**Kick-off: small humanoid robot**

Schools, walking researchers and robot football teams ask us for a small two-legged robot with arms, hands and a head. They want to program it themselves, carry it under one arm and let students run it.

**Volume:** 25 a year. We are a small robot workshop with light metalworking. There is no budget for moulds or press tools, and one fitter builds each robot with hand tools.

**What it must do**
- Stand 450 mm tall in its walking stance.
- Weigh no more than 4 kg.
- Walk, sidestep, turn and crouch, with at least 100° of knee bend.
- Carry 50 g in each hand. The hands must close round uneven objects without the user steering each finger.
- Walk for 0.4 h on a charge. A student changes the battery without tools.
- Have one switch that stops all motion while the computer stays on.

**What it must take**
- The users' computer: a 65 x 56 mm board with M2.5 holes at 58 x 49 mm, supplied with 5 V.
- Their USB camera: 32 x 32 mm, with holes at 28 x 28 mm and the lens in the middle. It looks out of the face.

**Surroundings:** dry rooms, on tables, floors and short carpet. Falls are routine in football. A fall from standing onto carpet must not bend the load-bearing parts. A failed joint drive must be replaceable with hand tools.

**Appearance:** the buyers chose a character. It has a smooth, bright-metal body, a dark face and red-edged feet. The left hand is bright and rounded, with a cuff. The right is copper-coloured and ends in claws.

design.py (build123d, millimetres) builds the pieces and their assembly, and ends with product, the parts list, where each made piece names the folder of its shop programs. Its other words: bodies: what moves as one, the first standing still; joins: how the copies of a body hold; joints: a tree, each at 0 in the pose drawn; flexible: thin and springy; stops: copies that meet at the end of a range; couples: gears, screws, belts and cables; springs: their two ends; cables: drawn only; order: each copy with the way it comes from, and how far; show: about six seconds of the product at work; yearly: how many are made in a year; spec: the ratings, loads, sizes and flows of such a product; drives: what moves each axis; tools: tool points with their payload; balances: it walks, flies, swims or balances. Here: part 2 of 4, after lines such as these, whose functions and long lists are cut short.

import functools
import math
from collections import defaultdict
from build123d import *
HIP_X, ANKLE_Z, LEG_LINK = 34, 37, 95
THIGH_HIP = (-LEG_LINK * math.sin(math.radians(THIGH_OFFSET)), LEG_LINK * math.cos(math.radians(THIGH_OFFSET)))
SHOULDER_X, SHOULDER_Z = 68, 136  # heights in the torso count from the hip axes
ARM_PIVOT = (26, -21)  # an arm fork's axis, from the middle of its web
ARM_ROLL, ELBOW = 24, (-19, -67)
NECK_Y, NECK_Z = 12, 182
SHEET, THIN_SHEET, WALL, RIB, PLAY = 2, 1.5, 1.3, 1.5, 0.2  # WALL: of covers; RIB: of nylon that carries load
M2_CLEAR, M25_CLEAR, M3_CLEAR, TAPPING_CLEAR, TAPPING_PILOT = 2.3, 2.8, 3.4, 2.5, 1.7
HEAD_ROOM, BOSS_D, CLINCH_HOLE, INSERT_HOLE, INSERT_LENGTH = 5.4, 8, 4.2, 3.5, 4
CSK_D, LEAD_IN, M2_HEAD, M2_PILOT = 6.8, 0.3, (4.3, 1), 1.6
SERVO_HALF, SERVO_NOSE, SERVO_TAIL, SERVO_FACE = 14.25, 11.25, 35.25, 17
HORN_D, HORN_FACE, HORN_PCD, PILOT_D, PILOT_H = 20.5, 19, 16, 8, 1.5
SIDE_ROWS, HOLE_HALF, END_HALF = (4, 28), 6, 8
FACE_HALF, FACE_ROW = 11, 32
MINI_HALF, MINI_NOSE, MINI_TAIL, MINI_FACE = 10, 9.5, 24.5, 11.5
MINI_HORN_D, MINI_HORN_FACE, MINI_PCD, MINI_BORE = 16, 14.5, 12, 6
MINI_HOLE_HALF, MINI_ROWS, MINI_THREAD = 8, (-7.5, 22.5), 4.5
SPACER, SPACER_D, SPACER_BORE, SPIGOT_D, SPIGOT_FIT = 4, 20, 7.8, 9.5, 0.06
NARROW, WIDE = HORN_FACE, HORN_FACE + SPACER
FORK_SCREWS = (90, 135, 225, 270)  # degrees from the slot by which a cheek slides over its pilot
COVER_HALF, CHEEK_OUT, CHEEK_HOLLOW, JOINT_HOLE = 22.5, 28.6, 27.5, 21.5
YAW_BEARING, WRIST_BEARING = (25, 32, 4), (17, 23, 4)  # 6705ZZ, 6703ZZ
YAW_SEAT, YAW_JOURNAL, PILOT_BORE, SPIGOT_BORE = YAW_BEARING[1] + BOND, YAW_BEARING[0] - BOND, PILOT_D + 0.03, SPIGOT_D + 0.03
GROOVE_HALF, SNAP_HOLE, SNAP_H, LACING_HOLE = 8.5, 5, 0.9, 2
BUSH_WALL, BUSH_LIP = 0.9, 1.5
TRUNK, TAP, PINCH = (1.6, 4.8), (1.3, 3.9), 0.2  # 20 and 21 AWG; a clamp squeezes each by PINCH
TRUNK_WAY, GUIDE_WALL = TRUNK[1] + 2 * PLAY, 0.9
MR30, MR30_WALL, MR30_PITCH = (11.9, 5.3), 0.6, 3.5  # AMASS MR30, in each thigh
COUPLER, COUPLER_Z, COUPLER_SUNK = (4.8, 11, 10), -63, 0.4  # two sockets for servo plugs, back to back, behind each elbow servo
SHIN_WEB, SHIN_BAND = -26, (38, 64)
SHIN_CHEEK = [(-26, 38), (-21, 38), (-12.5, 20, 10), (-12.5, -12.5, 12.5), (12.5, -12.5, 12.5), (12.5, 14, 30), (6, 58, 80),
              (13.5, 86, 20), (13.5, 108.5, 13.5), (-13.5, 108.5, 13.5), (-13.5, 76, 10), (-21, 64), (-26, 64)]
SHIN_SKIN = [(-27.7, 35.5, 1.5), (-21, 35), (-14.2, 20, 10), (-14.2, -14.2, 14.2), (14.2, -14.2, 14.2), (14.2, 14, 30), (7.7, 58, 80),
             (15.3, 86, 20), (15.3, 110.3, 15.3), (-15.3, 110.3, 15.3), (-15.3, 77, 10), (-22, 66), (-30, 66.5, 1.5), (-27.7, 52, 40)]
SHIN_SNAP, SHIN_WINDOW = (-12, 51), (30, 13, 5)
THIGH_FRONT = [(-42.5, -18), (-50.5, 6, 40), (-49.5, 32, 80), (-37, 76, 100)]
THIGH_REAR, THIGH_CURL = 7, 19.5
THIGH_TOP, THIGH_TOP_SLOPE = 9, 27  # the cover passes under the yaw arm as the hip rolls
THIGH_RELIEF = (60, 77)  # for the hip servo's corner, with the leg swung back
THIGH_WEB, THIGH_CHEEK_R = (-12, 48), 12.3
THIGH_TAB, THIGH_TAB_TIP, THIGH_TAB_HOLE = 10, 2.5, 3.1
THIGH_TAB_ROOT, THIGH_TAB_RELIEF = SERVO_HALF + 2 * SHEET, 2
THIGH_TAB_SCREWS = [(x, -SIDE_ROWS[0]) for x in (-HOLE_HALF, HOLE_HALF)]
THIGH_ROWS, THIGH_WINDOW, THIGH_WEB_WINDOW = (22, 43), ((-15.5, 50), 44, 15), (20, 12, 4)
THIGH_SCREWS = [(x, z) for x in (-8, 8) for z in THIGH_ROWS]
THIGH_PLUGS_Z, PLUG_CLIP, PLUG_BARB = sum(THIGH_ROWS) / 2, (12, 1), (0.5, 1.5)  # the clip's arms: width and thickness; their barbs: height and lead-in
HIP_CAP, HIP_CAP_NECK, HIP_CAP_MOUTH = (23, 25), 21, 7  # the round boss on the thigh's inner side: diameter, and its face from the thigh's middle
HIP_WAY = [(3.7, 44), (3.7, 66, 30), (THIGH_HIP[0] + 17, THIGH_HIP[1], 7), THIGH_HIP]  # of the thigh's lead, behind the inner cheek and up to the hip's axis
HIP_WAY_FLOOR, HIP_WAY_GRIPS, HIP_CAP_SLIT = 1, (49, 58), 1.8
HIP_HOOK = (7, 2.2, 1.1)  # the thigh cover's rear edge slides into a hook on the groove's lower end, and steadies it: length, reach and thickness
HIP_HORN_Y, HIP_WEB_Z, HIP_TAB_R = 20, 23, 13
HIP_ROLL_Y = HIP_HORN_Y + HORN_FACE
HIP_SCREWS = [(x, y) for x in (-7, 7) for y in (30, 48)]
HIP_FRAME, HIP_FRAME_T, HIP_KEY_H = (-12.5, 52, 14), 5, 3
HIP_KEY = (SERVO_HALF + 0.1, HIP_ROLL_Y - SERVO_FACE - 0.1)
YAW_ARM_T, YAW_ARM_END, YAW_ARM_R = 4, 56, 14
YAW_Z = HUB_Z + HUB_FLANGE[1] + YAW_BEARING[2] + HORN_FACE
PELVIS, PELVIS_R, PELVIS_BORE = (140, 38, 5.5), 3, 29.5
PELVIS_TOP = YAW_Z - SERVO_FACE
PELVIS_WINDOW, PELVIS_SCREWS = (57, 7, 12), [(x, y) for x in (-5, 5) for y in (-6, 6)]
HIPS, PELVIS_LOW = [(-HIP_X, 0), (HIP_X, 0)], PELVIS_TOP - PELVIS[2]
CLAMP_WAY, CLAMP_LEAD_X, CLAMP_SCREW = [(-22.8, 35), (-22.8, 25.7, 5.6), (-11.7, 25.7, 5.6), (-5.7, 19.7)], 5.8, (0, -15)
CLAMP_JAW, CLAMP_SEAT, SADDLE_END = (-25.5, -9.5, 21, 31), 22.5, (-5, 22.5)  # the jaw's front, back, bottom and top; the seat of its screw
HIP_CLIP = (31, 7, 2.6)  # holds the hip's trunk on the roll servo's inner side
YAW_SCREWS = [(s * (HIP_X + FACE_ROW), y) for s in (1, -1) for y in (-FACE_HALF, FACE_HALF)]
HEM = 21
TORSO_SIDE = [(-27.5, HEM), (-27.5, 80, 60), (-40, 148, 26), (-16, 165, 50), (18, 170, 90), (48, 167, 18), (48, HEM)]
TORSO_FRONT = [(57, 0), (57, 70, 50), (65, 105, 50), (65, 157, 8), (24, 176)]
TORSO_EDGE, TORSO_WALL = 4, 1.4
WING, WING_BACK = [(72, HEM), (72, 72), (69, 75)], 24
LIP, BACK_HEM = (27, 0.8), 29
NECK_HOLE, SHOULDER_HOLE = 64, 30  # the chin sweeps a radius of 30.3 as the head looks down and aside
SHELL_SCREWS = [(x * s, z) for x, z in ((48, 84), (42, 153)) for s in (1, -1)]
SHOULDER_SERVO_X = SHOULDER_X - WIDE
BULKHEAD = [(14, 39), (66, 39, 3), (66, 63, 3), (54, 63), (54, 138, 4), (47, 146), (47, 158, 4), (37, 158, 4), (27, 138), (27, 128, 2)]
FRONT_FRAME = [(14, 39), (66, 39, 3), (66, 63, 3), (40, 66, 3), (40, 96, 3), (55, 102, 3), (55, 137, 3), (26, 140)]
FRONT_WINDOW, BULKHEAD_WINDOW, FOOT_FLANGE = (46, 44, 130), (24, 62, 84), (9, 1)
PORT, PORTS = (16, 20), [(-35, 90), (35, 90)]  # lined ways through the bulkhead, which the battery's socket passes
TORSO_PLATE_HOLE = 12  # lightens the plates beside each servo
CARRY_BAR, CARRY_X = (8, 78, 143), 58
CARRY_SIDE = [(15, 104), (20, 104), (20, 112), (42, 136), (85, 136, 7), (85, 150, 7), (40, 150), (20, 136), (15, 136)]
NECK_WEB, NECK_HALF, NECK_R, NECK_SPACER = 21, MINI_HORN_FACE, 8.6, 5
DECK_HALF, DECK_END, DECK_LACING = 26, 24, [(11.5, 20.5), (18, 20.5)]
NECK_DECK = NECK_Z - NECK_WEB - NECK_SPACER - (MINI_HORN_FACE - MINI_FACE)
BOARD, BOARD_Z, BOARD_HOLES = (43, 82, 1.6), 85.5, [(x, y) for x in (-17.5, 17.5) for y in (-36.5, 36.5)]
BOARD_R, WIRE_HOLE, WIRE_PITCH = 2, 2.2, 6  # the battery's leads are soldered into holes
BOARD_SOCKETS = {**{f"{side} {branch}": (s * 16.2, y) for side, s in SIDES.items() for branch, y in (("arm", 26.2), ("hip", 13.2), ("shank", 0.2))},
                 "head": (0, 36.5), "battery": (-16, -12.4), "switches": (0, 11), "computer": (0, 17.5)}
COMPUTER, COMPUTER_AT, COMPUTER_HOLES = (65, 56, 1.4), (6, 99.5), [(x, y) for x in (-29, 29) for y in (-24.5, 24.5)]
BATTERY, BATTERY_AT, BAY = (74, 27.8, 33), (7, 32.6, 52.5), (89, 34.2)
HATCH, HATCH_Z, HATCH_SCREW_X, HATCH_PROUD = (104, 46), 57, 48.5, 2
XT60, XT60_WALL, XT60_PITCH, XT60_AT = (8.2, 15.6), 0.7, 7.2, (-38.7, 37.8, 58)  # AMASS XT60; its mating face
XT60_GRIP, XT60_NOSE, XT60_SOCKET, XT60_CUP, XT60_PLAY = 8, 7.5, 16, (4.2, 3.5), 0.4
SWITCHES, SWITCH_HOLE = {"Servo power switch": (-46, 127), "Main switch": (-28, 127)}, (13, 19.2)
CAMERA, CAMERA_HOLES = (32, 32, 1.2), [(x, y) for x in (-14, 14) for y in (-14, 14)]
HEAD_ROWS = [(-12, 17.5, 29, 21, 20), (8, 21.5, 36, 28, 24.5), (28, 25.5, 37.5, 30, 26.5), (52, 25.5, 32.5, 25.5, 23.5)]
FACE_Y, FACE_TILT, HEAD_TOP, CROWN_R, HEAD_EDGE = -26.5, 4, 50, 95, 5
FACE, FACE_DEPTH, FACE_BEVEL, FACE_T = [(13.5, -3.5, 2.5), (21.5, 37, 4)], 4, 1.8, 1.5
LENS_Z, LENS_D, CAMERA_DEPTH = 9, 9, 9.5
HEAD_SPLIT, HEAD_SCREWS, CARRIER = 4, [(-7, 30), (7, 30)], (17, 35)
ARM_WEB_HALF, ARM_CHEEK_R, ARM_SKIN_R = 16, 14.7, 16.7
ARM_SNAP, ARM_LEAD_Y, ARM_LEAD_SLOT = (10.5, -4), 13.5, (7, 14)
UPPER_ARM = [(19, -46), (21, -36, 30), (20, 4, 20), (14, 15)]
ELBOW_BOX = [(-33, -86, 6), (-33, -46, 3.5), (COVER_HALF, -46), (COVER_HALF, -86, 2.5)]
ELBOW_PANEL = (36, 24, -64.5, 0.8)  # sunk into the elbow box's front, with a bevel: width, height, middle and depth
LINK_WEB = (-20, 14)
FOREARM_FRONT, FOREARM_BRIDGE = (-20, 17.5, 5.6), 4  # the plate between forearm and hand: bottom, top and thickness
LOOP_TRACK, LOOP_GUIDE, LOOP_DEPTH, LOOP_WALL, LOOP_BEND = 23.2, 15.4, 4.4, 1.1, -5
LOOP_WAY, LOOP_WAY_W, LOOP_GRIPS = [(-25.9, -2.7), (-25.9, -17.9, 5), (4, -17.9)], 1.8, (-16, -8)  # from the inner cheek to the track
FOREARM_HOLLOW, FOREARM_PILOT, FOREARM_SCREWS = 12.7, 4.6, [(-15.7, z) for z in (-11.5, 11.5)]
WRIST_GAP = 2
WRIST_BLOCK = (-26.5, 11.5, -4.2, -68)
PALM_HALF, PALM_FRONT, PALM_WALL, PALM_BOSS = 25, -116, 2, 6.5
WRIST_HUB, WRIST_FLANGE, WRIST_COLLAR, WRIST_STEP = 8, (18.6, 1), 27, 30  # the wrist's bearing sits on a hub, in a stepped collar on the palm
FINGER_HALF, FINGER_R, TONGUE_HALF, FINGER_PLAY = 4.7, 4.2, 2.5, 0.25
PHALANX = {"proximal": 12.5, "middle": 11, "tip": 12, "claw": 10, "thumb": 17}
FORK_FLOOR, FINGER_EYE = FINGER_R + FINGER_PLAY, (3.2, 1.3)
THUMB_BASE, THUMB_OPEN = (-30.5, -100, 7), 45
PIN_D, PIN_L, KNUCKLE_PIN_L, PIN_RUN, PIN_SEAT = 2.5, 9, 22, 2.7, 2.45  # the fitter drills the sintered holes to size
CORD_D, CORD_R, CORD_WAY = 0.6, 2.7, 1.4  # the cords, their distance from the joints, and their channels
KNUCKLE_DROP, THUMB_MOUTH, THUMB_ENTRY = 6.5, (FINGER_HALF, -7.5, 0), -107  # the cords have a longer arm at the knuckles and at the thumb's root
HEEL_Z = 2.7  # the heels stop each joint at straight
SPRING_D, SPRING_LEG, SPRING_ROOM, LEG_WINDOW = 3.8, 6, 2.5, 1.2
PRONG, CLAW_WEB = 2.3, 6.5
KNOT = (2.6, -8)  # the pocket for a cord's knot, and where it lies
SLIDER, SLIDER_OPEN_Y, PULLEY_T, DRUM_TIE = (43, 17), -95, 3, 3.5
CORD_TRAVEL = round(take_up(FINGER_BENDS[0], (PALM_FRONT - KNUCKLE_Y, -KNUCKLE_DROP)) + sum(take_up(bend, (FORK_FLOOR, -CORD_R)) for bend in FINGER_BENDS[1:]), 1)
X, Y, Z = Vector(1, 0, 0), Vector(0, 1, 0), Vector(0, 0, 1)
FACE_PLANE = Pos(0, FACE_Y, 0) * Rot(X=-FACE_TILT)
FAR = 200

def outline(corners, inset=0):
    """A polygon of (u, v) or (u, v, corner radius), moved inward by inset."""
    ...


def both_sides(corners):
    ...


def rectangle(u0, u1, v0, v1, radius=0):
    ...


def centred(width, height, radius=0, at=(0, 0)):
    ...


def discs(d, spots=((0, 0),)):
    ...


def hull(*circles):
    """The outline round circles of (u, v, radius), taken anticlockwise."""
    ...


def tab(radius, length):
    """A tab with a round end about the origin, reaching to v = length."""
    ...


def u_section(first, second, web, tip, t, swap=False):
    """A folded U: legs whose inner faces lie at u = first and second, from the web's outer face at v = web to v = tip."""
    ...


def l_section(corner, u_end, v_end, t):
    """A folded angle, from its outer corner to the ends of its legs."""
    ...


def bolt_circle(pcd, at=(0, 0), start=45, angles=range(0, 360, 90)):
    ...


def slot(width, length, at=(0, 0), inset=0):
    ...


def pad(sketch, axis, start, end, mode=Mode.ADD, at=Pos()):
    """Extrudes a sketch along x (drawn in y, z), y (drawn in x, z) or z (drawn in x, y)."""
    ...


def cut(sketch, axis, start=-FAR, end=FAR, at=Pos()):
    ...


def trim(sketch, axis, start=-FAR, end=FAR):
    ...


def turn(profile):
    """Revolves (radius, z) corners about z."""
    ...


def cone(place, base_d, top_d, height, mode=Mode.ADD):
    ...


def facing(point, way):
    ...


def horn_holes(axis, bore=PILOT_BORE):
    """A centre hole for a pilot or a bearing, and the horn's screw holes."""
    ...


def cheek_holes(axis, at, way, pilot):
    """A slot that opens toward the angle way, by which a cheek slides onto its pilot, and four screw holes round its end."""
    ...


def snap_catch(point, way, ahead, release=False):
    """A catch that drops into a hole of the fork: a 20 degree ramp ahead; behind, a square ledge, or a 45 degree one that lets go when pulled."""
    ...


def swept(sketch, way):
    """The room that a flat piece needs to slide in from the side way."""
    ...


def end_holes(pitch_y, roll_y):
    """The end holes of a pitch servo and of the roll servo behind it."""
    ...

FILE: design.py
def make_shin_cover():
    """Slides on from the front. Its cheeks are hollow and open to the rear, so that they pass over the flat lead and the screws' heads."""
    seat = WIDE + SHEET + PLAY
    with BuildPart() as cover:
        pad(outline(SHIN_SKIN), "x", -CHEEK_OUT, CHEEK_OUT)
        fillet([e for e in cover.edges() if abs(e.center().X) > CHEEK_OUT - 0.1], 1)
        cut(rectangle(SHIN_WEB + SHEET, FAR, -FAR, FAR), "x", -WIDE, WIDE)
        cut(swept(outline(SHIN_CHEEK, -PLAY), X), "x", -seat, seat)
        for s in (1, -1):
            cut(outline([(-GROOVE_HALF - 2, -3, 2), (-GROOVE_HALF - 2, 12), (-GROOVE_HALF, 14), (-GROOVE_HALF, LEG_LINK - 14), (-GROOVE_HALF - 2, LEG_LINK - 12),
                         (-GROOVE_HALF - 2, LEG_LINK + 3, 2), (FAR, LEG_LINK + 3), (FAR, -3)]), "x", s * seat, s * CHEEK_HOLLOW)
            add(snap_catch((s * seat, *SHIN_SNAP), -X * s, Y))
    return cover.part


def thigh_cheek(grow=0):
    web, (low, high), (y, z), r = -SERVO_TAIL - SHEET, THIGH_WEB, THIGH_HIP, THIGH_CHEEK_R
    root, edge = THIGH_TAB_ROOT, THIGH_TAB_ROOT + THIGH_TAB_RELIEF
    return outline([(web, low), (-23, low, 2), (-23, edge, 6), (-THIGH_TAB, edge, THIGH_TAB_RELIEF), (-THIGH_TAB, root), (0, root), (0, 66, 30),
                    (y + r, z - 8, 20), (y + r, z + r, r), (y - r, z + r, r), (y - r, z - 16, 20), (web + 2.5 * SHEET, high), (web, high)], -grow)


def hip_cap_screw():
    return bolt_circle(HORN_PCD, THIGH_HIP, 180, [0])


def make_thigh_channel():
    """Holds the knee servo by its end and its upper side, and forks over the hip pitch servo."""
    with BuildPart() as channel:
        pad(u_section(-NARROW, NARROW, -SERVO_TAIL - SHEET, 10, SHEET), "z", THIGH_WEB[0], THIGH_HIP[1] + THIGH_CHEEK_R + 1)
        trim(thigh_cheek(), "x")
        for s in (1, -1):
            pad(l_section((s * (NARROW + SHEET), SERVO_HALF), s * THIGH_TAB_TIP, THIGH_TAB_ROOT + THIGH_TAB_RELIEF, SHEET), "y", -THIGH_TAB, 0)
        cut(discs(THIGH_TAB_HOLE, THIGH_TAB_SCREWS), "z", SERVO_HALF, SERVO_HALF + SHEET)
        cheek_holes("x", THIGH_HIP, 0, PILOT_D)
        cut(discs(M2_CLEAR, hip_cap_screw()), "x")
        cut(centred(*THIGH_WEB_WINDOW, at=(0, THIGH_PLUGS_Z)), "y")
        cut(centred(THIGH_WINDOW[2], THIGH_WINDOW[1], THIGH_WINDOW[2] / 2, THIGH_WINDOW[0]), "x")
        cut(discs(M25_CLEAR, [(a * HOLE_HALF, b * END_HALF) for a in (1, -1) for b in (1, -1)]), "y")
        cut(discs(TAPPING_CLEAR, THIGH_SCREWS), "y")
    return channel.part


def thigh_skin(inset):
    """The bowed front, which curls over the hip's axis."""
    y, z = THIGH_HIP
    low = THIGH_FRONT[0][1]
    return outline([(*THIGH_FRONT[0], 2), *THIGH_FRONT[1:], (y - THIGH_CURL + 0.5, z + THIGH_CURL, THIGH_CURL - 1), (40, z + THIGH_CURL), (40, low)], inset)


def thigh_bosses(web):
    """Screw bosses, on ribs from side to side, and a clip for the mated plugs that reaches through the channel's window."""
    inner, (width, t), (barb, ramp) = COVER_HALF - WALL / 2, PLUG_CLIP, PLUG_BARB
    gap, ledge = MR30[1] / 2 + PLAY / 2, MR30[0] - SERVO_TAIL + PLAY / 2
    arm = [(-FAR, gap), (ledge, gap), (ledge, gap - barb), (ledge + ramp, gap), (ledge + ramp, gap + t), (-FAR, gap + t)]
    with BuildPart() as bosses:
        pad(discs(6, THIGH_SCREWS), "y", -FAR, web)
        for z in THIGH_ROWS:
            pad(centred(2 * inner, WALL, at=(0, z)), "y", -FAR, web - 0.5)
        for s in (1, -1):
            pad(outline([(y, THIGH_PLUGS_Z + s * z) for y, z in arm]), "x", -width / 2, width / 2)
        pad(centred(width, 2 * gap + t, at=(0, THIGH_PLUGS_Z)), "y", -SERVO_TAIL - WALL, -SERVO_TAIL)
        trim(thigh_skin(WALL / 2), "x")
    return bosses.part


def make_thigh_cover():
    """Open to the rear at both joints, so that it slides off the finished leg."""
    (y, z), low, web = THIGH_HIP, THIGH_FRONT[0][1], -SERVO_TAIL - SHEET
    inner, r, drop = COVER_HALF - WALL, JOINT_HOLE / 2, FAR * math.tan(math.radians(THIGH_TOP_SLOPE))
    with BuildPart() as cover:
        pad(thigh_skin(0), "x", -COVER_HALF, COVER_HALF)
        fillet([e for e in cover.edges() if abs(e.center().X) > COVER_HALF - 0.1], 1.9)
        cut(thigh_skin(WALL), "x", -inner, inner)
        cut(thigh_skin(WALL - 0.6) & rectangle(-FAR, 0, *THIGH_RELIEF), "x", -SERVO_FACE - 1, SERVO_FACE + 1)
        trim(outline([(-FAR, low - 1), (0, low - 1), (0, -r), (-r, -r, r), (-r, r, r), (THIGH_REAR, r, 3), (THIGH_REAR, 72, 20), (1, z - r, 2),
                      (y - r, z - r, r), (y - r, z + THIGH_TOP, 1), (y - r - FAR, z + THIGH_TOP - drop)]), "x")
        add(thigh_bosses(web))
        cut(discs(TAPPING_PILOT, THIGH_SCREWS), "y", web - 5.5, web)
    return cover.part


def hip_way(width):
    """A band along the way of the thigh's lead."""
    (y, z), low = THIGH_HIP, HIP_WAY[0][1]
    ring = [(HIP_WAY[0][0], 0), *HIP_WAY[1:-1], (-FAR, z), (-FAR, 0)]
    return (outline(ring, -width / 2) - outline(ring, width / 2)) & rectangle(y, FAR, low, FAR)


def make_hip_guide(s=1):
    """Both trunks enter its round cap on the hip's axis, and are laid in edgewise through a slit. The hip's goes on through the idler. The shank's only
    twists there, and runs down a groove in the plane of the inner cheek, which nothing of the hip sweeps and the thigh cover closes."""
    (y, z), (d, face), cheek = THIGH_HIP, HIP_CAP, NARROW + SHEET
    brim, throat, key = COVER_HALF + 0.3, HIP_CAP_MOUTH / 2, (PILOT_D - PLAY) / 2
    (length, reach, t), rear, low = HIP_HOOK, THIGH_REAR + PLAY, HIP_WAY[0][1]
    with BuildPart() as cap:
        turn([(throat, cheek, 1.5), (HIP_CAP_NECK / 2, cheek), (HIP_CAP_NECK / 2, brim), (d / 2, brim), (d / 2, face, 0.8), (throat, face, 2)])
    with BuildPart() as guide:
        pad(hip_way(TRUNK_WAY + 2 * GUIDE_WALL), "x", NARROW - HIP_WAY_FLOOR, cheek)
        cut(thigh_cheek(PLAY), "x")
        pad(rectangle(y + PILOT_D / 2, y + THIGH_CHEEK_R + 1, z - key, z + key), "x", NARROW - HIP_WAY_FLOOR, cheek)  # keys it in the cheek's slot
        cut(discs(HORN_D + 3 * PLAY, [THIGH_HIP]), "x", 0, NARROW + PLAY)
        cut(hip_way(TRUNK_WAY), "x", NARROW, FAR)
        for level in HIP_WAY_GRIPS:
            pad(discs(1.2, [(HIP_WAY[0][0] + way * (TRUNK[1] / 2 - PINCH + 0.6), level) for way in (1, -1)]), "x", NARROW, cheek)
        pad(outline([(NARROW - HIP_WAY_FLOOR, rear), (brim, rear), (brim, rear - reach + 2 * LEAD_IN), (brim + LEAD_IN, rear - reach), (brim + t, rear - reach),
                     (brim + t, rear + t, t), (NARROW - HIP_WAY_FLOOR, rear + t)]), "z", low, low + length)
        add(facing((0, y, z), X) * cap.part)
        cut(rectangle(y, y + d, z - HIP_CAP_SLIT / 2, z + HIP_CAP_SLIT / 2), "x", cheek, FAR)
        for angle in FORK_SCREWS:
            cut(Pos(THIGH_HIP) * Rot(Z=angle - 90) * Pos(0, HORN_PCD / 2) * tab(M2_HEAD[0] / 2, d), "x", cheek, brim)
        cut(discs(M2_HEAD[0], bolt_circle(HORN_PCD, THIGH_HIP, 0, FORK_SCREWS)), "x", cheek, cheek + 2 + PLAY)
        cut(discs(M2_CLEAR, hip_cap_screw()), "x")
        cut(discs(M2_HEAD[0], hip_cap_screw()), "x", cheek + SHEET, FAR)
        if s > 0:
            mirror(about=Plane.YZ, mode=Mode.REPLACE)
    return guide.part


# ======== Hip

def hip_frame_plan(grow=0):
    front, back, half = HIP_FRAME
    return rectangle(-half - grow, half + grow, front - grow, back + grow, 3 + grow)


def make_hip_frame():
    """Joins the pitch and roll servos by their ends; its key sets them square."""
    with BuildPart() as frame:
        pad(hip_frame_plan(), "z", -HIP_FRAME_T, 0)
        pad(rectangle(-HIP_FRAME[2], HIP_FRAME[2], *HIP_KEY), "z", 0, HIP_KEY_H)
        cut(discs(M25_CLEAR, end_holes(0, HIP_ROLL_Y)), "z")
        cut(discs(HEAD_ROOM, end_holes(0, HIP_ROLL_Y)), "z", -FAR, -SHEET)
    return frame.part


def make_hip_fork():
    with BuildPart() as fork:
        pad(u_section(HIP_HORN_Y, HIP_HORN_Y + 2 * NARROW, HIP_WEB_Z, -HIP_TAB_R - 1, SHEET), "x", -HIP_TAB_R, HIP_TAB_R)
        trim(tab(HIP_TAB_R, HIP_WEB_Z + 1), "y")
        cheek_holes("y", (0, 0), -90, PILOT_D)
        cut(discs(CLINCH_HOLE, HIP_SCREWS), "z", HIP_WEB_Z - SHEET, FAR)
    return fork.part


def yaw_arm_plan(grow=0):
    r = YAW_ARM_R
    return outline([(-r, YAW_ARM_END, 4), (-r, -r, r), (r, -r, r), (r, YAW_ARM_END, 4)], -grow)


def make_yaw_arm():
    with BuildPart() as arm:
        pad(yaw_arm_plan(), "z", -YAW_ARM_T, 0)
        horn_holes("z")
        cut(discs(M2_HEAD[0], bolt_circle(HORN_PCD)), "z", -FAR, M2_HEAD[1] - YAW_ARM_T)
        with Locations(*HIP_SCREWS):
            CounterSinkHole(M3_CLEAR / 2, CSK_D / 2, counter_sink_angle=90)
    return arm.part


def pelvis_plan(grow=0):
    return centred(PELVIS[0] + 2 * grow, PELVIS[1] + 2 * grow, PELVIS_R + grow)


def pelvis_window(s, inset=0):
    x, width, half = PELVIS_WINDOW
    return centred(width - 2 * inset, 2 * (half - inset), width / 2 - inset, (s * x, 0))


def bush(size, depth):
    """Lines a lead's slot in a plate, with rounded mouths; the lead's plug passes through it."""
    width, length = size
    with BuildPart() as liner:
        pad(slot(width, length, inset=PLAY / 2), "z", -depth, 0)
        pad(slot(width, length + 2 * BUSH_LIP, inset=PLAY / 2), "z", 0, BUSH_WALL)
        cut(slot(width, length, inset=PLAY / 2 + BUSH_WALL), "z")
        fillet([edge for k in (0, -1) for edge in liner.faces().sort_by(Axis.Z)[k].inner_wires()[0].edges()], 0.4)
    return liner.part


def make_arm_bush():
    return bush(ARM_LEAD_SLOT, SHEET)


def make_bulkhead_bush():
    return bush(PORT, THIN_SHEET + 0.5)


def make_pelvis_plate():
    with BuildPart() as plate:
        pad(pelvis_plan(), "z", -PELVIS[2], 0)
        cut(discs(PELVIS_BORE, HIPS), "z")
        cut(discs(YAW_SEAT, HIPS), "z", -FAR, SERVO_FACE - HORN_FACE)
        for s in (1, -1):
            cone(Pos(s * HIP_X, 0, -PELVIS[2]), YAW_SEAT + 2 * LEAD_IN, YAW_SEAT, LEAD_IN, Mode.SUBTRACT)
            cut(pelvis_window(s), "z")
        cut(discs(M25_CLEAR, YAW_SCREWS), "z")
        cut(discs(HEAD_ROOM, YAW_SCREWS), "z", -FAR, -SHEET)
        cut(discs(2.5, [*PELVIS_SCREWS, CLAMP_SCREW]), "z")
    return plate.part


CLAMP_HALF = CLAMP_LEAD_X + TRUNK_WAY / 2 + GUIDE_WALL


def clamp_side(s):
    """All that lies above the upper (1) or lower (-1) face of the squeezed trunks."""
    (front, top), (back, low) = CLAMP_WAY[0], CLAMP_WAY[-1]
    return outline([(front, top + 5), *CLAMP_WAY[1:], (back + 20, low), (back + 20, top + 5)], s * (TRUNK[0] - PINCH))


def make_lead_saddle():
    """Keeps the trunks off the pelvis plate's edge, which in turn keeps it square."""
    back, low = SADDLE_END
    with BuildSketch() as side:
        add(clamp_side(1) & rectangle(-FAR, back, low, CLAMP_WAY[0][1]))
        add(rectangle(-PELVIS[1] / 2 - PLAY / 2, FAR, PELVIS_LOW, FAR), mode=Mode.SUBTRACT)
        fillet([side.vertices().group_by(Axis.Y)[0].sort_by(Axis.X)[0], side.vertices().group_by(Axis.Y)[-1].sort_by(Axis.X)[0]], 1.5)
    with BuildPart() as saddle:
        pad(side.sketch, "x", -CLAMP_HALF, CLAMP_HALF)
        cut(discs(M25_CLEAR, [CLAMP_SCREW]), "z")
    return saddle.part


def make_lead_clamp():
    """Squeezes the four trunks against the saddle; they are laid in, and no plug has to pass."""
    front, back, low, top = CLAMP_JAW
    with BuildSketch() as floor:
        add(outline([(front, top), (front, low, 6), (0, low), (0, top)]) - clamp_side(-1))
        fillet(floor.vertices().sort_by(Axis.X)[-1], 1)
    with BuildPart() as clamp:
        pad(outline([(front, top), (front, low, 6), (back, low, 1), (back, top)]) - clamp_side(1), "x", -CLAMP_HALF, CLAMP_HALF)
        for s in (1, -1):
            sides = [s * CLAMP_LEAD_X + way * TRUNK_WAY / 2 for way in (1, -1)]
            cut(rectangle(-FAR, FAR, 0, FAR) - floor.sketch, "x", *sides)
        cut(discs(M25_CLEAR, [CLAMP_SCREW]), "z")
        cut(discs(HEAD_ROOM, [CLAMP_SCREW]), "z", 0, CLAMP_SEAT)
    return clamp.part


def hip_clip_screws():
    return [(row - sum(SIDE_ROWS) / 2, 0) for row in SIDE_ROWS]


def make_hip_clip():
    length, width, t = HIP_CLIP
    depth = TRUNK[0] - PINCH
    with BuildPart() as clip:
        pad(centred(length, width, 2), "z", 0, t)
        cut(rectangle(-width, width, 0, FAR) - rectangle(-width / 2, width / 2, depth, t, (t - depth) / 2), "x", -TRUNK_WAY / 2, TRUNK_WAY / 2)
        cut(discs(M25_CLEAR, hip_clip_screws()), "z")
    return clip.part


# ======== Torso

def torso_servo_holes():
    """Side holes of the hip yaw and shoulder pitch servos."""
    rows = [(s, row, h) for s in (1, -1) for row in SIDE_ROWS for h in (-HOLE_HALF, HOLE_HALF)]
    return [(s * (HIP_X + row), YAW_Z + h) for s, row, h in rows], [(s * (SHOULDER_SERVO_X + h), SHOULDER_Z - row) for s, row, h in rows]


def torso_plate(corners, s):
    """An upright plate on the servos' sides, with a foot on the pelvis plate."""
    face = s * (SERVO_HALF + THIN_SHEET)
    pad(outline(both_sides(corners)), "y", s * SERVO_HALF, face)
    pad(l_section((face, PELVIS_TOP), s * FOOT_FLANGE[1], corners[0][1], THIN_SHEET), "x", -FOOT_FLANGE[0], FOOT_FLANGE[0])
    cut(discs(M25_CLEAR, sum(torso_servo_holes(), [])), "y")
    cut(discs(TORSO_PLATE_HOLE, [(s * (HIP_X + sum(SIDE_ROWS) / 2), YAW_Z) for s in (1, -1)] + [(s * SHOULDER_SERVO_X, SHOULDER_Z - sum(SIDE_ROWS) / 2) for s in (1, -1)]), "y")
    cut(discs(M25_CLEAR, PELVIS_SCREWS), "z", 0, PELVIS_TOP + THIN_SHEET)


def board_posts():
    return [(x, BOARD_Z + y) for x, y in BOARD_HOLES], [(COMPUTER_AT[0] + x, COMPUTER_AT[1] + y) for x, y in COMPUTER_HOLES]


def make_bulkhead():
    with BuildPart() as plate:
        torso_plate(BULKHEAD, 1)
        cut(discs(CLINCH_HOLE, sum(board_posts(), [])), "y")
        cut(discs(M25_CLEAR, SHELL_SCREWS), "y")
        cut(slot(*BULKHEAD_WINDOW[:2], (0, BULKHEAD_WINDOW[2])), "y")
        for at in PORTS:
            cut(slot(*PORT, at), "y")
    return plate.part


def neck_screws():
    return [(row, NECK_Y + y) for row in MINI_ROWS for y in (-MINI_HOLE_HALF, MINI_HOLE_HALF)]


def make_front_frame():
    """Its top flange is the deck for the neck servo."""
    width, low, high = FRONT_WINDOW
    with BuildPart() as plate:
        torso_plate(FRONT_FRAME, -1)
        pad(l_section((-SERVO_HALF - THIN_SHEET, NECK_DECK + THIN_SHEET), DECK_END, FRONT_FRAME[-1][1], THIN_SHEET), "x", -DECK_HALF, DECK_HALF)
        cut(rectangle(-width / 2, width / 2, low, high, 3), "y")
        cut(discs(MINI_HORN_D + 1, [(0, NECK_Y)]), "z", NECK_DECK, FAR)
        cut(discs(M2_CLEAR, neck_screws()), "z", NECK_DECK, FAR)
        cut(discs(LACING_HOLE, DECK_LACING), "z", NECK_DECK, FAR)  # for the camera's lead
    return plate.part


@functools.cache
def torso_skin(inset):
    with BuildPart() as skin:
        pad(outline([(y, 0 if z == HEM else z, *r) for y, z, *r in TORSO_SIDE], inset), "x", -FAR, FAR)
        trim(outline(both_sides([(TORSO_FRONT[0][0], -10), *TORSO_FRONT[1:]]), inset), "y")
        fillet([e for e in skin.edges() if e.center().Z > HEM and is_sharp(skin.part, e)], TORSO_EDGE - inset)
        pad(outline(both_sides([(WING[0][0], 0), *WING[1:]]), inset), "y", TORSO_SIDE[0][0] + inset, WING_BACK - inset)
        cut(rectangle(-FAR, FAR, -FAR, HEM - inset), "y")
    return skin.part


def is_sharp(part, edge):
    a, b = [face.normal_at(edge @ 0.5) for face in part.faces() if any(edge.is_same(e) for e in face.edges())]
    return a.get_angle(b) > 5


def shell_posts(start, end):
    with BuildPart() as posts:
        pad(discs(BOSS_D, SHELL_SCREWS), "y", start, end)
        add(torso_skin(TORSO_WALL / 2), mode=Mode.INTERSECT)
    return posts.part


def torso_half(start, end):
    add(torso_skin(0))
    add(torso_skin(TORSO_WALL), mode=Mode.SUBTRACT)
    trim(rectangle(-FAR, FAR, 0, FAR), "y", start, end)
    cut(discs(NECK_HOLE, [(0, NECK_Y)]), "z", NECK_DECK, FAR)
    cut(outline([(-SHOULDER_HOLE / 2, SHOULDER_Z + v * SHOULDER_HOLE / 2, SHOULDER_HOLE / 2) for v in (-1, 1)]
                + [(SHOULDER_HOLE / 2, SHOULDER_Z + v * SHOULDER_HOLE / 2, 3) for v in (1, -1)]), "x")


def make_chest_shell():
    half, front = WING[0][0], TORSO_SIDE[0][0]
    top, proud = LIP
    with BuildPart() as shell:
        torso_half(-FAR, NECK_Y)
        pad(outline([(-half - proud, NECK_Y), (-half - proud, front - proud, 1), (half + proud, front - proud, 1), (half + proud, NECK_Y),
                     (half - 1, NECK_Y), (half - 1, front + 1), (1 - half, front + 1), (1 - half, NECK_Y)]), "z", HEM, top)
        add(shell_posts(-FAR, SERVO_HALF))
        cut(discs(INSERT_HOLE, SHELL_SCREWS), "y", SERVO_HALF - INSERT_LENGTH, FAR)
        cut(discs(3, SHELL_SCREWS), "y", SERVO_HALF - 8, FAR)
    return shell.part


def hatch_screws():
    return [(x, HATCH_Z) for x in (-HATCH_SCREW_X, HATCH_SCREW_X)]


def make_back_shell():
    """With the battery's bay."""
    back, plate, (x, y, z) = TORSO_SIDE[-1][0], SERVO_HALF + THIN_SHEET, BATTERY_AT
    floor, seat = y - BATTERY[1] / 2, back - SHEET
    end, plug_x, plug_half = x - BATTERY[0] / 2 - 0.5, XT60_AT[0], XT60[0] / 2 + XT60_PLAY
    plug_y, plug_low, plug_high = XT60_AT[1] - XT60[1] / 2 - XT60_PLAY, XT60_AT[2] - XT60_GRIP - XT60_PLAY, XT60_AT[2] + XT60_SOCKET + XT60_PLAY
    with BuildPart() as shell:
        torso_half(NECK_Y, FAR)
        cut(rectangle(-FAR, FAR, 0, BACK_HEM), "y")
        add(shell_posts(plate, FAR))
        cut(discs(M25_CLEAR, SHELL_SCREWS), "y")
        cut(discs(HEAD_ROOM, SHELL_SCREWS), "y", plate + SHEET + 0.5, FAR)
        pad(centred(HATCH[0] + 3, HATCH[1] + 3, 3, (0, HATCH_Z)), "y", seat - WALL, back - 0.5)
        pad(centred(BAY[0] + 2.4, BAY[1] + 2.4, 2, (0, z)), "y", floor - 1.2, seat)
        pad(discs(7, hatch_screws()), "y", seat - 7, seat)
        cut(centred(*BAY, 1, (0, z)), "y", floor, FAR)
        cut(centred(BAY[0] - 26, BAY[1] - 8, 4, (BATTERY_AT[0] / 2, z)), "y", plate, FAR)
        cut(rectangle(-BAY[0] / 2, BAY[0] / 2, z, HATCH_Z + HATCH[1] / 2 - WALL, 1), "y", seat - WALL, FAR)
        # The mated plugs lie loose in a cradle, which is also the pack's end stop. They come out with the pack, and are parted in the open.
        pad(rectangle(-BAY[0] / 2 - 0.5, end, plug_low - RIB, plug_high + RIB), "y", plug_y - RIB, seat - WALL)
        cut(rectangle(plug_x - plug_half, plug_x + plug_half, plug_low, plug_high), "y", plug_y, FAR)
        cut(rectangle(plug_x - plug_half, plug_x + plug_half, plug_high - XT60[1] - 1, plug_high), "y", plate, FAR)
        cut(rectangle(plug_x - XT60_CUP[0] / 2 - 0.5, plug_x + XT60_CUP[0] / 2 + 0.5, plug_low - RIB, plug_high + RIB), "y", plug_y, FAR)
        cut(rectangle(plug_x - XT60_CUP[0] / 2 - 0.5, plug_x + XT60_CUP[0] / 2 + 0.5, plug_high - 1, plug_high + RIB), "y", plate, FAR)
        cut(centred(HATCH[0] + 0.6, HATCH[1] + 0.6, 3, (0, HATCH_Z)), "y", seat, FAR)
        cut(discs(INSERT_HOLE, hatch_screws()), "y", seat - INSERT_LENGTH - 1, FAR)
        for at in SWITCHES.values():
            cut(centred(*SWITCH_HOLE, at=at), "y", back - 5, FAR)
        for s in (1, -1):  # the carrying loop's brackets pass through these
            cut(centred(SHEET + 4 * PLAY, 2 * CARRY_SIDE[4][2] + 4 * PLAY, at=(s * (CARRY_X - SHEET / 2), CARRY_BAR[2])), "y", back - 5, FAR)
        for level in (84, 90, 96, 112, 118, 124):  # vents over the computer
            cut(centred(44, 2.4, 1.1, (COMPUTER_AT[0], level)), "y", back - 5, FAR)
    return shell.part


def make_battery_hatch():
    """Stands proud of the back, and is hollow over the pack."""
    back, (x, y, z) = TORSO_SIDE[-1][0], BATTERY_AT
    with BuildPart() as hatch:
        pad(centred(*HATCH, 3, (0, HATCH_Z)), "y", back - SHEET, back + HATCH_PROUD)
        fillet(hatch.faces().sort_by(Axis.Y)[-1].edges(), 1)
        cut(centred(BATTERY[0] + 1, BAY[1], 1, (x, z)), "y", back - SHEET, back - SHEET + HATCH_PROUD)
        cut(discs(M25_CLEAR, hatch_screws()), "y")
    return hatch.part


def carry_screws():
    """Those of the left bracket."""
    return [(SHOULDER_SERVO_X + HOLE_HALF, SHOULDER_Z - row) for row in SIDE_ROWS]


def make_carrying_bracket(s=1):
    with BuildPart() as bracket:
        pad(l_section((CARRY_X, SERVO_HALF + THIN_SHEET), CARRY_X - 11, CARRY_SIDE[4][0] + 5, SHEET), "z", 0, FAR)
        trim(outline(CARRY_SIDE), "x")
        cut(discs(M25_CLEAR, carry_screws()), "y")
        cut(discs(M3_CLEAR, [CARRY_BAR[1:]]), "x")
        if s < 0:
            mirror(about=Plane.YZ, mode=Mode.REPLACE)
    return bracket.part


def make_carrying_bar():
    """Tapped M3 at both ends."""
    half = CARRY_X - SHEET
    with BuildPart() as bar:
        pad(discs(CARRY_BAR[0]), "x", -half, half)
        for s in (1, -1):
            cut(discs(3), "x", s * (half - 8), s * FAR)
    return bar.part


def make_controller_board():
    x, y = BOARD_SOCKETS["battery"]
    with BuildPart() as board:
        pad(centred(*BOARD[:2], BOARD_R), "z", 0, BOARD[2])
        cut(discs(2.7, BOARD_HOLES), "z")
        cut(discs(WIRE_HOLE, [(x, y + s * WIRE_PITCH / 2) for s in (1, -1)]), "z")
    return board.part

# ======== Head

def make_neck_fork():
    with BuildPart() as fork:
        pad(u_section(-NECK_HALF, NECK_HALF, -NECK_WEB, NECK_R + 1, SHEET), "y", -NECK_R, NECK_R)
        trim(tab(NECK_R, -NECK_WEB - 1), "x")
        cut(discs(M2_CLEAR, bolt_circle(MINI_PCD)), "x")
        cut(discs(M2_CLEAR, bolt_circle(MINI_PCD)), "z")
    return fork.part


def make_head_carrier():
    """A saddle on the tilt servo, which the head's two shells clamp."""
    low, high = CARRIER
    with BuildPart() as carrier:
        pad(centred(2 * (MINI_FACE + SHEET), 2 * MINI_HALF + 3, 1), "z", low, high)
        cut(rectangle(-MINI_FACE, MINI_FACE, 0, MINI_TAIL + PLAY), "y")
        cut(discs(M2_CLEAR, [(y, MINI_ROWS[1]) for y in (-MINI_HOLE_HALF, MINI_HOLE_HALF)]), "x")
        cut(discs(M25_CLEAR, HEAD_SCREWS), "y")
    return carrier.part


@functools.cache
def head_skin(inset):
    slope = math.tan(math.radians(FACE_TILT))
    with BuildPart() as skin:
        loft([Pos(0, 0, z) * outline(both_sides([(face, FACE_Y + slope * z, 6), (temple, -4, 20), (back, y, 16)]), inset) for z, face, temple, back, y in HEAD_ROWS])
        with Locations((0, 0, HEAD_TOP - CROWN_R)):
            Sphere(CROWN_R - inset, rotation=(90, 0, 0), mode=Mode.INTERSECT)
        fillet(skin.faces().filter_by(GeomType.SPHERE)[0].outer_wire().edges(), HEAD_EDGE - inset)
        if inset:
            cut(rectangle(-FAR, FAR, -FAR, HEAD_ROWS[0][0] + inset), "y")
        fillet(skin.faces().sort_by(Axis.Z)[0].edges(), 3.5 - inset)
    return skin.part


def head_half(start, end):
    add(head_skin(0))
    add(head_skin(WALL), mode=Mode.SUBTRACT)
    trim(rectangle(-FAR, FAR, -FAR, FAR), "y", start, end)
    cut(outline(both_sides([(12, -21.5, 2), (NECK_HALF + 6, -12, 4), (NECK_HALF + 6, 10, 4), (14, 30)])), "z", -FAR, HEAD_ROWS[0][0] + 4)


def head_posts(start, end):
    with BuildPart() as posts:
        pad(discs(BOSS_D, HEAD_SCREWS), "y", start, end)
        add(head_skin(WALL / 2), mode=Mode.INTERSECT)
    return posts.part


def make_head_front():
    face, seat = both_sides(FACE), -MINI_HALF - 1.5
    posts = [(x, LENS_Z + z) for x, z in CAMERA_HOLES]
    with BuildPart() as shell:
        head_half(-FAR, HEAD_SPLIT)
        add(head_posts(-FAR, seat))
        pad(outline(face, -FACE_BEVEL - 0.5), "y", 1, FACE_DEPTH + RIB, at=FACE_PLANE)
        pad(discs(5, posts), "y", 1, CAMERA_DEPTH, at=FACE_PLANE)
        cut(outline(face), "y", -1, FACE_DEPTH, at=FACE_PLANE)
        loft([FACE_PLANE * Pos(0, y, 0) * Plane.XZ.location * outline(face, y - FACE_BEVEL) for y in (-0.5, FACE_BEVEL)], mode=Mode.SUBTRACT)
        cut(discs(LENS_D + 0.6, [(0, LENS_Z)]), "y", 0, CAMERA_DEPTH, at=FACE_PLANE)
        cut(discs(M2_PILOT, posts), "y", FACE_DEPTH + 1, CAMERA_DEPTH, at=FACE_PLANE)
        cut(discs(INSERT_HOLE, HEAD_SCREWS), "y", seat - INSERT_LENGTH - 1, seat)
    return shell.part


def make_head_back():
    seat = MINI_HALF + 1.5
    with BuildPart() as shell:
        head_half(HEAD_SPLIT, FAR)
        add(head_posts(seat, FAR))
        cut(discs(M25_CLEAR, HEAD_SCREWS), "y")
        cut(discs(HEAD_ROOM, HEAD_SCREWS), "y", seat + 3.5, FAR)
    return shell.part


def make_face_panel():
    with BuildPart() as panel:
        pad(outline(both_sides(FACE), 0.3), "z", 0, FACE_T)
        cut(discs(LENS_D + 0.6, [(0, LENS_Z)]), "z")
    return panel.part


# ======== Arm

def arm_cheek(grow=0):
    h, (x, z), r = ARM_WEB_HALF, ARM_PIVOT, ARM_CHEEK_R
    slant = r * math.sqrt(2)
    return outline([(0, -h), (0, h), (x + z + slant - h, h, 1), (x + slant, z, r), (x, z - slant, r), (x - r, z - slant + r, r), (x - r, -h, 4)], -grow)


def arm_fork(centre_hole, web_screws, lead_slots=(), skirt=0):
    with BuildPart() as fork:
        pad(u_section(-WIDE, WIDE, 0, 50, SHEET, swap=True), "z", -50, 50)
        trim(arm_cheek(), "y")
        if skirt:  # closes the lead's room in the forearm's front
            pad(outline(both_sides([(WIDE - 2 * SHEET, 0), (WIDE - 2 * SHEET, skirt, 2)])), "x", 0, SHEET)
        cheek_holes("y", ARM_PIVOT, 0, SPIGOT_D)
        cut(discs(centre_hole), "x")
        cut(discs(M2_CLEAR, web_screws), "x")
        cut(discs(SNAP_HOLE, [ARM_SNAP]), "y")
        for y in lead_slots:
            cut(slot(*ARM_LEAD_SLOT, (y, 0)), "x")
    return fork.part


def make_shoulder_fork():
    return arm_fork(SPIGOT_BORE, bolt_circle(HORN_PCD), (-ARM_LEAD_Y, ARM_LEAD_Y))


def make_elbow_fork():
    return arm_fork(MINI_BORE - 1, bolt_circle(MINI_PCD, start=0) + [(s * x, z) for x, z in FOREARM_SCREWS for s in (1, -1)], skirt=-FOREARM_FRONT[0] - 0.5)


def fork_cover(way, wall, bridge, hollow, notch):
    """Slides onto an arm fork, which enters from the side way (1 or -1 along z). Its cheeks are hollow, and its back wall is notched."""
    h, (x, z), seat = ARM_WEB_HALF, ARM_PIVOT, WIDE + SHEET + PLAY
    back = -PLAY - wall
    with BuildPart() as cover:
        pad(hull((back + 2, -h, 2), (x, z, ARM_SKIN_R), (4.5, h + 1.5, 3.5), (back + 3, h + 1, 3)), "y", -CHEEK_OUT, CHEEK_OUT)
        fillet([e for e in cover.edges() if abs(e.center().Y) > CHEEK_OUT - 0.1], 1)
        cut(rectangle(bridge, FAR, -FAR, FAR), "y", -WIDE, WIDE)
        cut(swept(arm_cheek(PLAY), Y * way), "y", -seat, seat)
        for s in (1, -1):
            cut(hollow, "y", s * seat, s * CHEEK_HOLLOW)
            add(snap_catch((ARM_SNAP[0], s * seat, ARM_SNAP[1]), -Y * s, Z * way))
        cut(notch, "x", -FAR, PLAY)
    return cover.part


def make_shoulder_cap():
    return fork_cover(-1, WALL, 7, Pos(ARM_PIVOT) * tab(GROOVE_HALF + 2, -FAR), outline(both_sides([(17, -FAR), (17, 12, 7)])))


def loop_housing(grow=0):
    """What of the forearm's front reaches back through the cover, to the web."""
    r, ledge = LOOP_TRACK + LOOP_WALL + grow, LOOP_WAY[0][1] + grow
    return (discs(2 * r) & rectangle(-FAR, FAR, -FAR, LOOP_GUIDE + LOOP_WALL + grow)) + rectangle(-FAR, FAR, -FAR, ledge)


def make_forearm_cover():
    """The wrist's lead leaves the elbow on its axis, and runs on the inner cheek under this, below the catch."""
    (x, z), r, ledge = ARM_PIVOT, FOREARM_HOLLOW, -LOOP_WAY[0][1] - PLAY
    hollow = outline([(-FAR, ledge), (x - r, ledge, 3), (x - r, z - r, r), (x + r, z - r, r), (x + r, FAR), (-FAR, FAR)])
    return fork_cover(1, SHEET, FOREARM_BRIDGE, hollow, Rot(Z=180) * loop_housing(PLAY))


def make_forearm_front(s=1):
    """In the hand's frame. The wrist's lead is laid into it from behind, and the fork's web closes it."""
    (low, high, t), web, (x, z) = FOREARM_FRONT, WRIST_GAP, (LOOP_WAY[1][0], LOOP_WAY[1][1])
    floor, tip, half = web - LOOP_DEPTH, LOOP_WAY[-1][0], LOOP_WAY_W / 2
    ring = [(x, FAR), LOOP_WAY[1], (FAR, z), (FAR, FAR)]
    with BuildSketch() as track:
        add(discs(2 * LOOP_TRACK) & rectangle(tip, FAR, z - half, LOOP_GUIDE))
        fillet([v for v in track.vertices() if v.X > tip + 1], 5)
    with BuildPart() as front:
        pad(rectangle(-CHEEK_OUT, CHEEK_OUT, low, high, 1), "y", web - t, web)
        fillet(front.faces().sort_by(Axis.Y)[0].edges(), 0.9)
        cut(rectangle(-FAR, FAR, -FAR, FAR) - loop_housing(), "y", web - SHEET - 2 * PLAY, web)
        cut(discs(2 * LOOP_GUIDE), "y")
        cut(track.sketch, "y", floor, web)
        cut((outline(ring, -half) - outline(ring, half)) & rectangle(-FAR, tip, -FAR, LOOP_WAY[0][1]), "y", floor, web)
        pad(discs(1.2, [(at, z + way * ((TAP[0] - PINCH) / 2 + 0.6)) for at in LOOP_GRIPS for way in (1, -1)]), "y", floor, web)
        cut(discs(M2_PILOT, FOREARM_SCREWS), "y", web - FOREARM_PILOT, web)
        if s < 0:
            mirror(about=Plane.YZ, mode=Mode.REPLACE)
    return front.part


def link_screws():
    return [(x, ELBOW[0] + row) for x in (-HOLE_HALF, HOLE_HALF) for row in SIDE_ROWS]


def make_upper_arm_link():
    """Joins the shoulder roll servo to the elbow servo."""
    web, (front, back) = ELBOW[1] + SERVO_HALF, LINK_WEB
    with BuildPart() as link:
        pad(u_section(-SERVO_HALF, SERVO_HALF, web, 1, THIN_SHEET), "y", front, back)
        trim(outline([(front, web), (front, web + 8, 3), (-10.5, -30, 10), (-10.5, 0.5, 3), (10.5, 0.5, 3), (10.5, -30, 10), (back, web + 8, 3), (back, web)]), "x")
        cut(discs(M25_CLEAR, [(y, -row) for y in (-HOLE_HALF, HOLE_HALF) for row in SIDE_ROWS]), "x")
        cut(discs(M25_CLEAR, link_screws()), "z", -FAR, web + THIN_SHEET)
    return link.part


def upper_arm_room(inset):
    """The inside of the upper arm and elbow box, seen from behind."""
    z, low, top = UPPER_ARM[0][1], ELBOW_BOX[0][1], UPPER_ARM[-1]
    return outline(both_sides([(COVER_HALF, low + 1), (COVER_HALF, z), *UPPER_ARM[:-1], (top[0] - 3, top[1] + 5.5)]), inset)


def arm_shell_screws():
    return [(x, ELBOW[0] + SIDE_ROWS[1]) for x in (-HOLE_HALF, HOLE_HALF)]


def make_upper_arm_shell():
    (front, low, _), under = ELBOW_BOX[0], ELBOW[1] - SERVO_HALF
    inner, (width, height, middle, depth) = COVER_HALF - WALL, ELBOW_PANEL
    with BuildPart() as shell:
        pad(outline(ELBOW_BOX), "x", -COVER_HALF, COVER_HALF)
        fillet([e for e in shell.edges() if abs(e.center().X) > COVER_HALF - 0.1 and e.center().Y < COVER_HALF - 3], 1.2)
        pad(outline(both_sides(UPPER_ARM)), "y", -COVER_HALF, COVER_HALF)
        fillet([e for e in shell.edges() if abs(e.center().Y + COVER_HALF) < 0.01 and abs(e.center().X) > 15 and e.center().Z > UPPER_ARM[0][1] + 1], 1.2)
        cut(outline(ELBOW_BOX[:2] + [(0, ELBOW_BOX[1][1]), (0, low)], WALL), "x", -inner, inner)
        cut(upper_arm_room(WALL), "y", -inner, FAR)
        pad(centred(width + 2, height + 2, 3, (0, middle)), "y", front + 0.5, front + WALL + depth - 0.2)
        loft([Pos(0, front + y, 0) * Plane.XZ.location * centred(width - 3 * y, height - 3 * y, 3 - 1.5 * y, (0, middle)) for y in (0, depth)], mode=Mode.SUBTRACT)
        pad(centred(22, 10, 2, (0, arm_shell_screws()[0][1])), "z", low + 1, under)
        cut(discs(M25_CLEAR, arm_shell_screws()), "z", -FAR, under)
        cut(discs(HEAD_ROOM, arm_shell_screws()), "z", -FAR, under - SHEET)
        cut(discs(JOINT_HOLE), "y")
        cut(discs(JOINT_HOLE, [ELBOW]), "x")
    return shell.part


def lid_screws():
    return [(x, -FACE_ROW) for x in (-FACE_HALF, FACE_HALF)]


def make_upper_arm_lid():
    with BuildPart() as lid:
        pad(upper_arm_room(WALL + PLAY), "y", COVER_HALF - WALL, COVER_HALF)
        cut(rectangle(-FAR, FAR, UPPER_ARM[-1][1], FAR), "y")
        pad(discs(BOSS_D, lid_screws()), "y", SERVO_FACE, COVER_HALF)
        cut(discs(M25_CLEAR, lid_screws()), "y")
        cut(discs(HEAD_ROOM, lid_screws()), "y", SERVO_FACE + SHEET, FAR)
        cut(discs(JOINT_HOLE), "y")
        cut(centred(COUPLER[1] + 3 * PLAY, COUPLER[2] + 3 * PLAY, at=(0, COUPLER_Z)), "y", 0, COVER_HALF - WALL + COUPLER_SUNK)
    return lid.part


# ======== Hand

def leg_window(way, at=Pos()):
    """The leg of a joint's spring lies in this, and presses on its roof."""
    cut(rectangle(-SPRING_ROOM / 2, SPRING_ROOM / 2, SPRING_D / 2 - LEG_WINDOW, SPRING_D / 2), "y", 0, way * (SPRING_LEG + 0.5), at)


def tongue_inside(at=Pos()):
    """A heel that meets the fork's floor at straight, and a slot for the spring and the cord, closed on the finger's back."""
    pad(outline([(1.5, 0), (FINGER_R - 0.1, 0), (FORK_FLOOR, HEEL_Z), (1.5, FINGER_R - 0.4)]), "x", -TONGUE_HALF, TONGUE_HALF, at=at)
    cut(rectangle(-FORK_FLOOR, 10, -10, SPRING_D / 2 + 0.3), "x", -SPRING_ROOM / 2, SPRING_ROOM / 2, at)
    cut(discs(PIN_RUN), "x", -FINGER_HALF, FINGER_HALF, at)
    leg_window(-1, at)


def tongue_end():
    """The near end of a segment."""
    for s in (1, -1):
        cut(tab(FORK_FLOOR, -10), "x", s * TONGUE_HALF, s * FAR)
    tongue_inside()


def fork_end(at):
    cut(rectangle(-10, FORK_FLOOR, -10, 10), "x", -TONGUE_HALF - FINGER_PLAY, TONGUE_HALF + FINGER_PLAY, at)
    cut(discs(PIN_SEAT), "x", -FINGER_HALF - 1, FINGER_HALF + 1, at)
    leg_window(1, at)


def finger_bar(length):
    pad(rectangle(-length - FINGER_R, FINGER_R, -FINGER_R, FINGER_R, FINGER_R), "x", -FINGER_HALF, FINGER_HALF)
    trim(centred(2 * FINGER_HALF, 2 * FINGER_R, 1.6), "y")


def cord_way(end):
    cut(discs(CORD_WAY, [(0, -CORD_R)]), "y", end, 0)


def make_phalanx(length, eye=False):
    """Those of the right hand have a round eye in their backs."""
    with BuildPart() as segment:
        finger_bar(length)
        tongue_end()
        fork_end(Pos(0, -length, 0))
        cord_way(-length)
        if eye:
            cut(discs(FINGER_EYE[0], [(0, -length / 2)]), "z", FINGER_R - FINGER_EYE[1], FAR)
    return segment.part


def make_fingertip():
    length, (knot, at) = PHALANX["tip"], KNOT
    with BuildPart() as tip:
        pad(outline(both_sides([(FINGER_HALF, FINGER_R), (FINGER_HALF, -length, FINGER_HALF - 0.2)])), "z", -FINGER_R, FINGER_R)
        fillet([e for e in tip.edges() if abs(e.center().Z) > FINGER_R - 0.1 and e.center().Y < FINGER_R - 1], 2.5)
        trim(rectangle(-FAR, FINGER_R, -FINGER_R, FINGER_R, FINGER_R), "x")
        tongue_end()
        cord_way(at)
        cut(discs(knot, [(0, at)]), "z", -FAR, -0.5)  # the cord is knotted in this
    return tip.part


def make_claw_tip():
    """The right hand's fingers end in two prongs; the cord passes through the web between them, and is knotted on its face."""
    r = FINGER_R
    with BuildPart() as tip:
        pad(outline([(r, -r, r), (r, r, r), (-CLAW_WEB + 1, r, 3), (-PHALANX["claw"] - 2.5, -1.5, 1.2), (-CLAW_WEB - 1, -r, 2)]), "x", -FINGER_HALF, FINGER_HALF)
        tongue_end()
        cut(rectangle(PRONG - FINGER_HALF, FINGER_HALF - PRONG, -FAR, -CLAW_WEB, 1), "z")
        cord_way(-FAR)
    return tip.part


def make_thumb_base(s=1):
    """Swings about an upright pin, from its heel's stop to the palm's side; its fork carries the thumb's tip."""
    length = PHALANX["thumb"]
    mouth, inner = Vector(THUMB_MOUTH), Vector(0, FORK_FLOOR - length, -CORD_R)
    with BuildPart() as base:
        finger_bar(length)
        cut(rectangle(-FAR, FAR, -FINGER_R - 1, FAR), "z")
        pad(tab(FINGER_R - 0.1, -length / 2), "z", -TONGUE_HALF, TONGUE_HALF)
        tongue_inside(Rot(Y=-90))
        fork_end(Pos(0, -length, 0))
        cut(discs(CORD_WAY + 0.4), "z", -1, (mouth - inner).length + 2, facing(inner, mouth - inner))  # the cord leaves on the palm's side
        if s < 0:
            mirror(about=Plane.YZ, mode=Mode.REPLACE)
    return base.part


def thumb_lug():
    x, y, z = THUMB_BASE
    with BuildPart() as lug:
        pad(hull((x, y, FINGER_R), (-PALM_HALF - 0.5, y + 1, 2), (-PALM_HALF - 0.5, y + 9, 2)), "z", z - FINGER_HALF, z + FINGER_HALF)
        fork_end(Pos(THUMB_BASE) * Rot(Z=-THUMB_OPEN) * Rot(Y=-90))
    return lug.part


def hand_plan(inset):
    inner, outer, back, front = WRIST_BLOCK
    return outline([(inner, back, 2), (outer, back, 2), (outer, front + 2), (PALM_HALF, front + 2, 3), (PALM_HALF, PALM_FRONT, 3), (-PALM_HALF, PALM_FRONT, 3),
                    (-PALM_HALF, front - 6), (inner, front)], inset)


WRIST_HORN = WRIST_GAP - WRIST_HUB
WRIST_FACE = WRIST_HORN - (MINI_HORN_FACE - MINI_FACE)
WRIST_RACE = WRIST_GAP - WRIST_FLANGE[1] - WRIST_BEARING[2]
GRIP_X = -MINI_TAIL + MINI_FACE
GUIDE_END = SLIDER_OPEN_Y + SLIDER[1] / 2 + CORD_TRAVEL
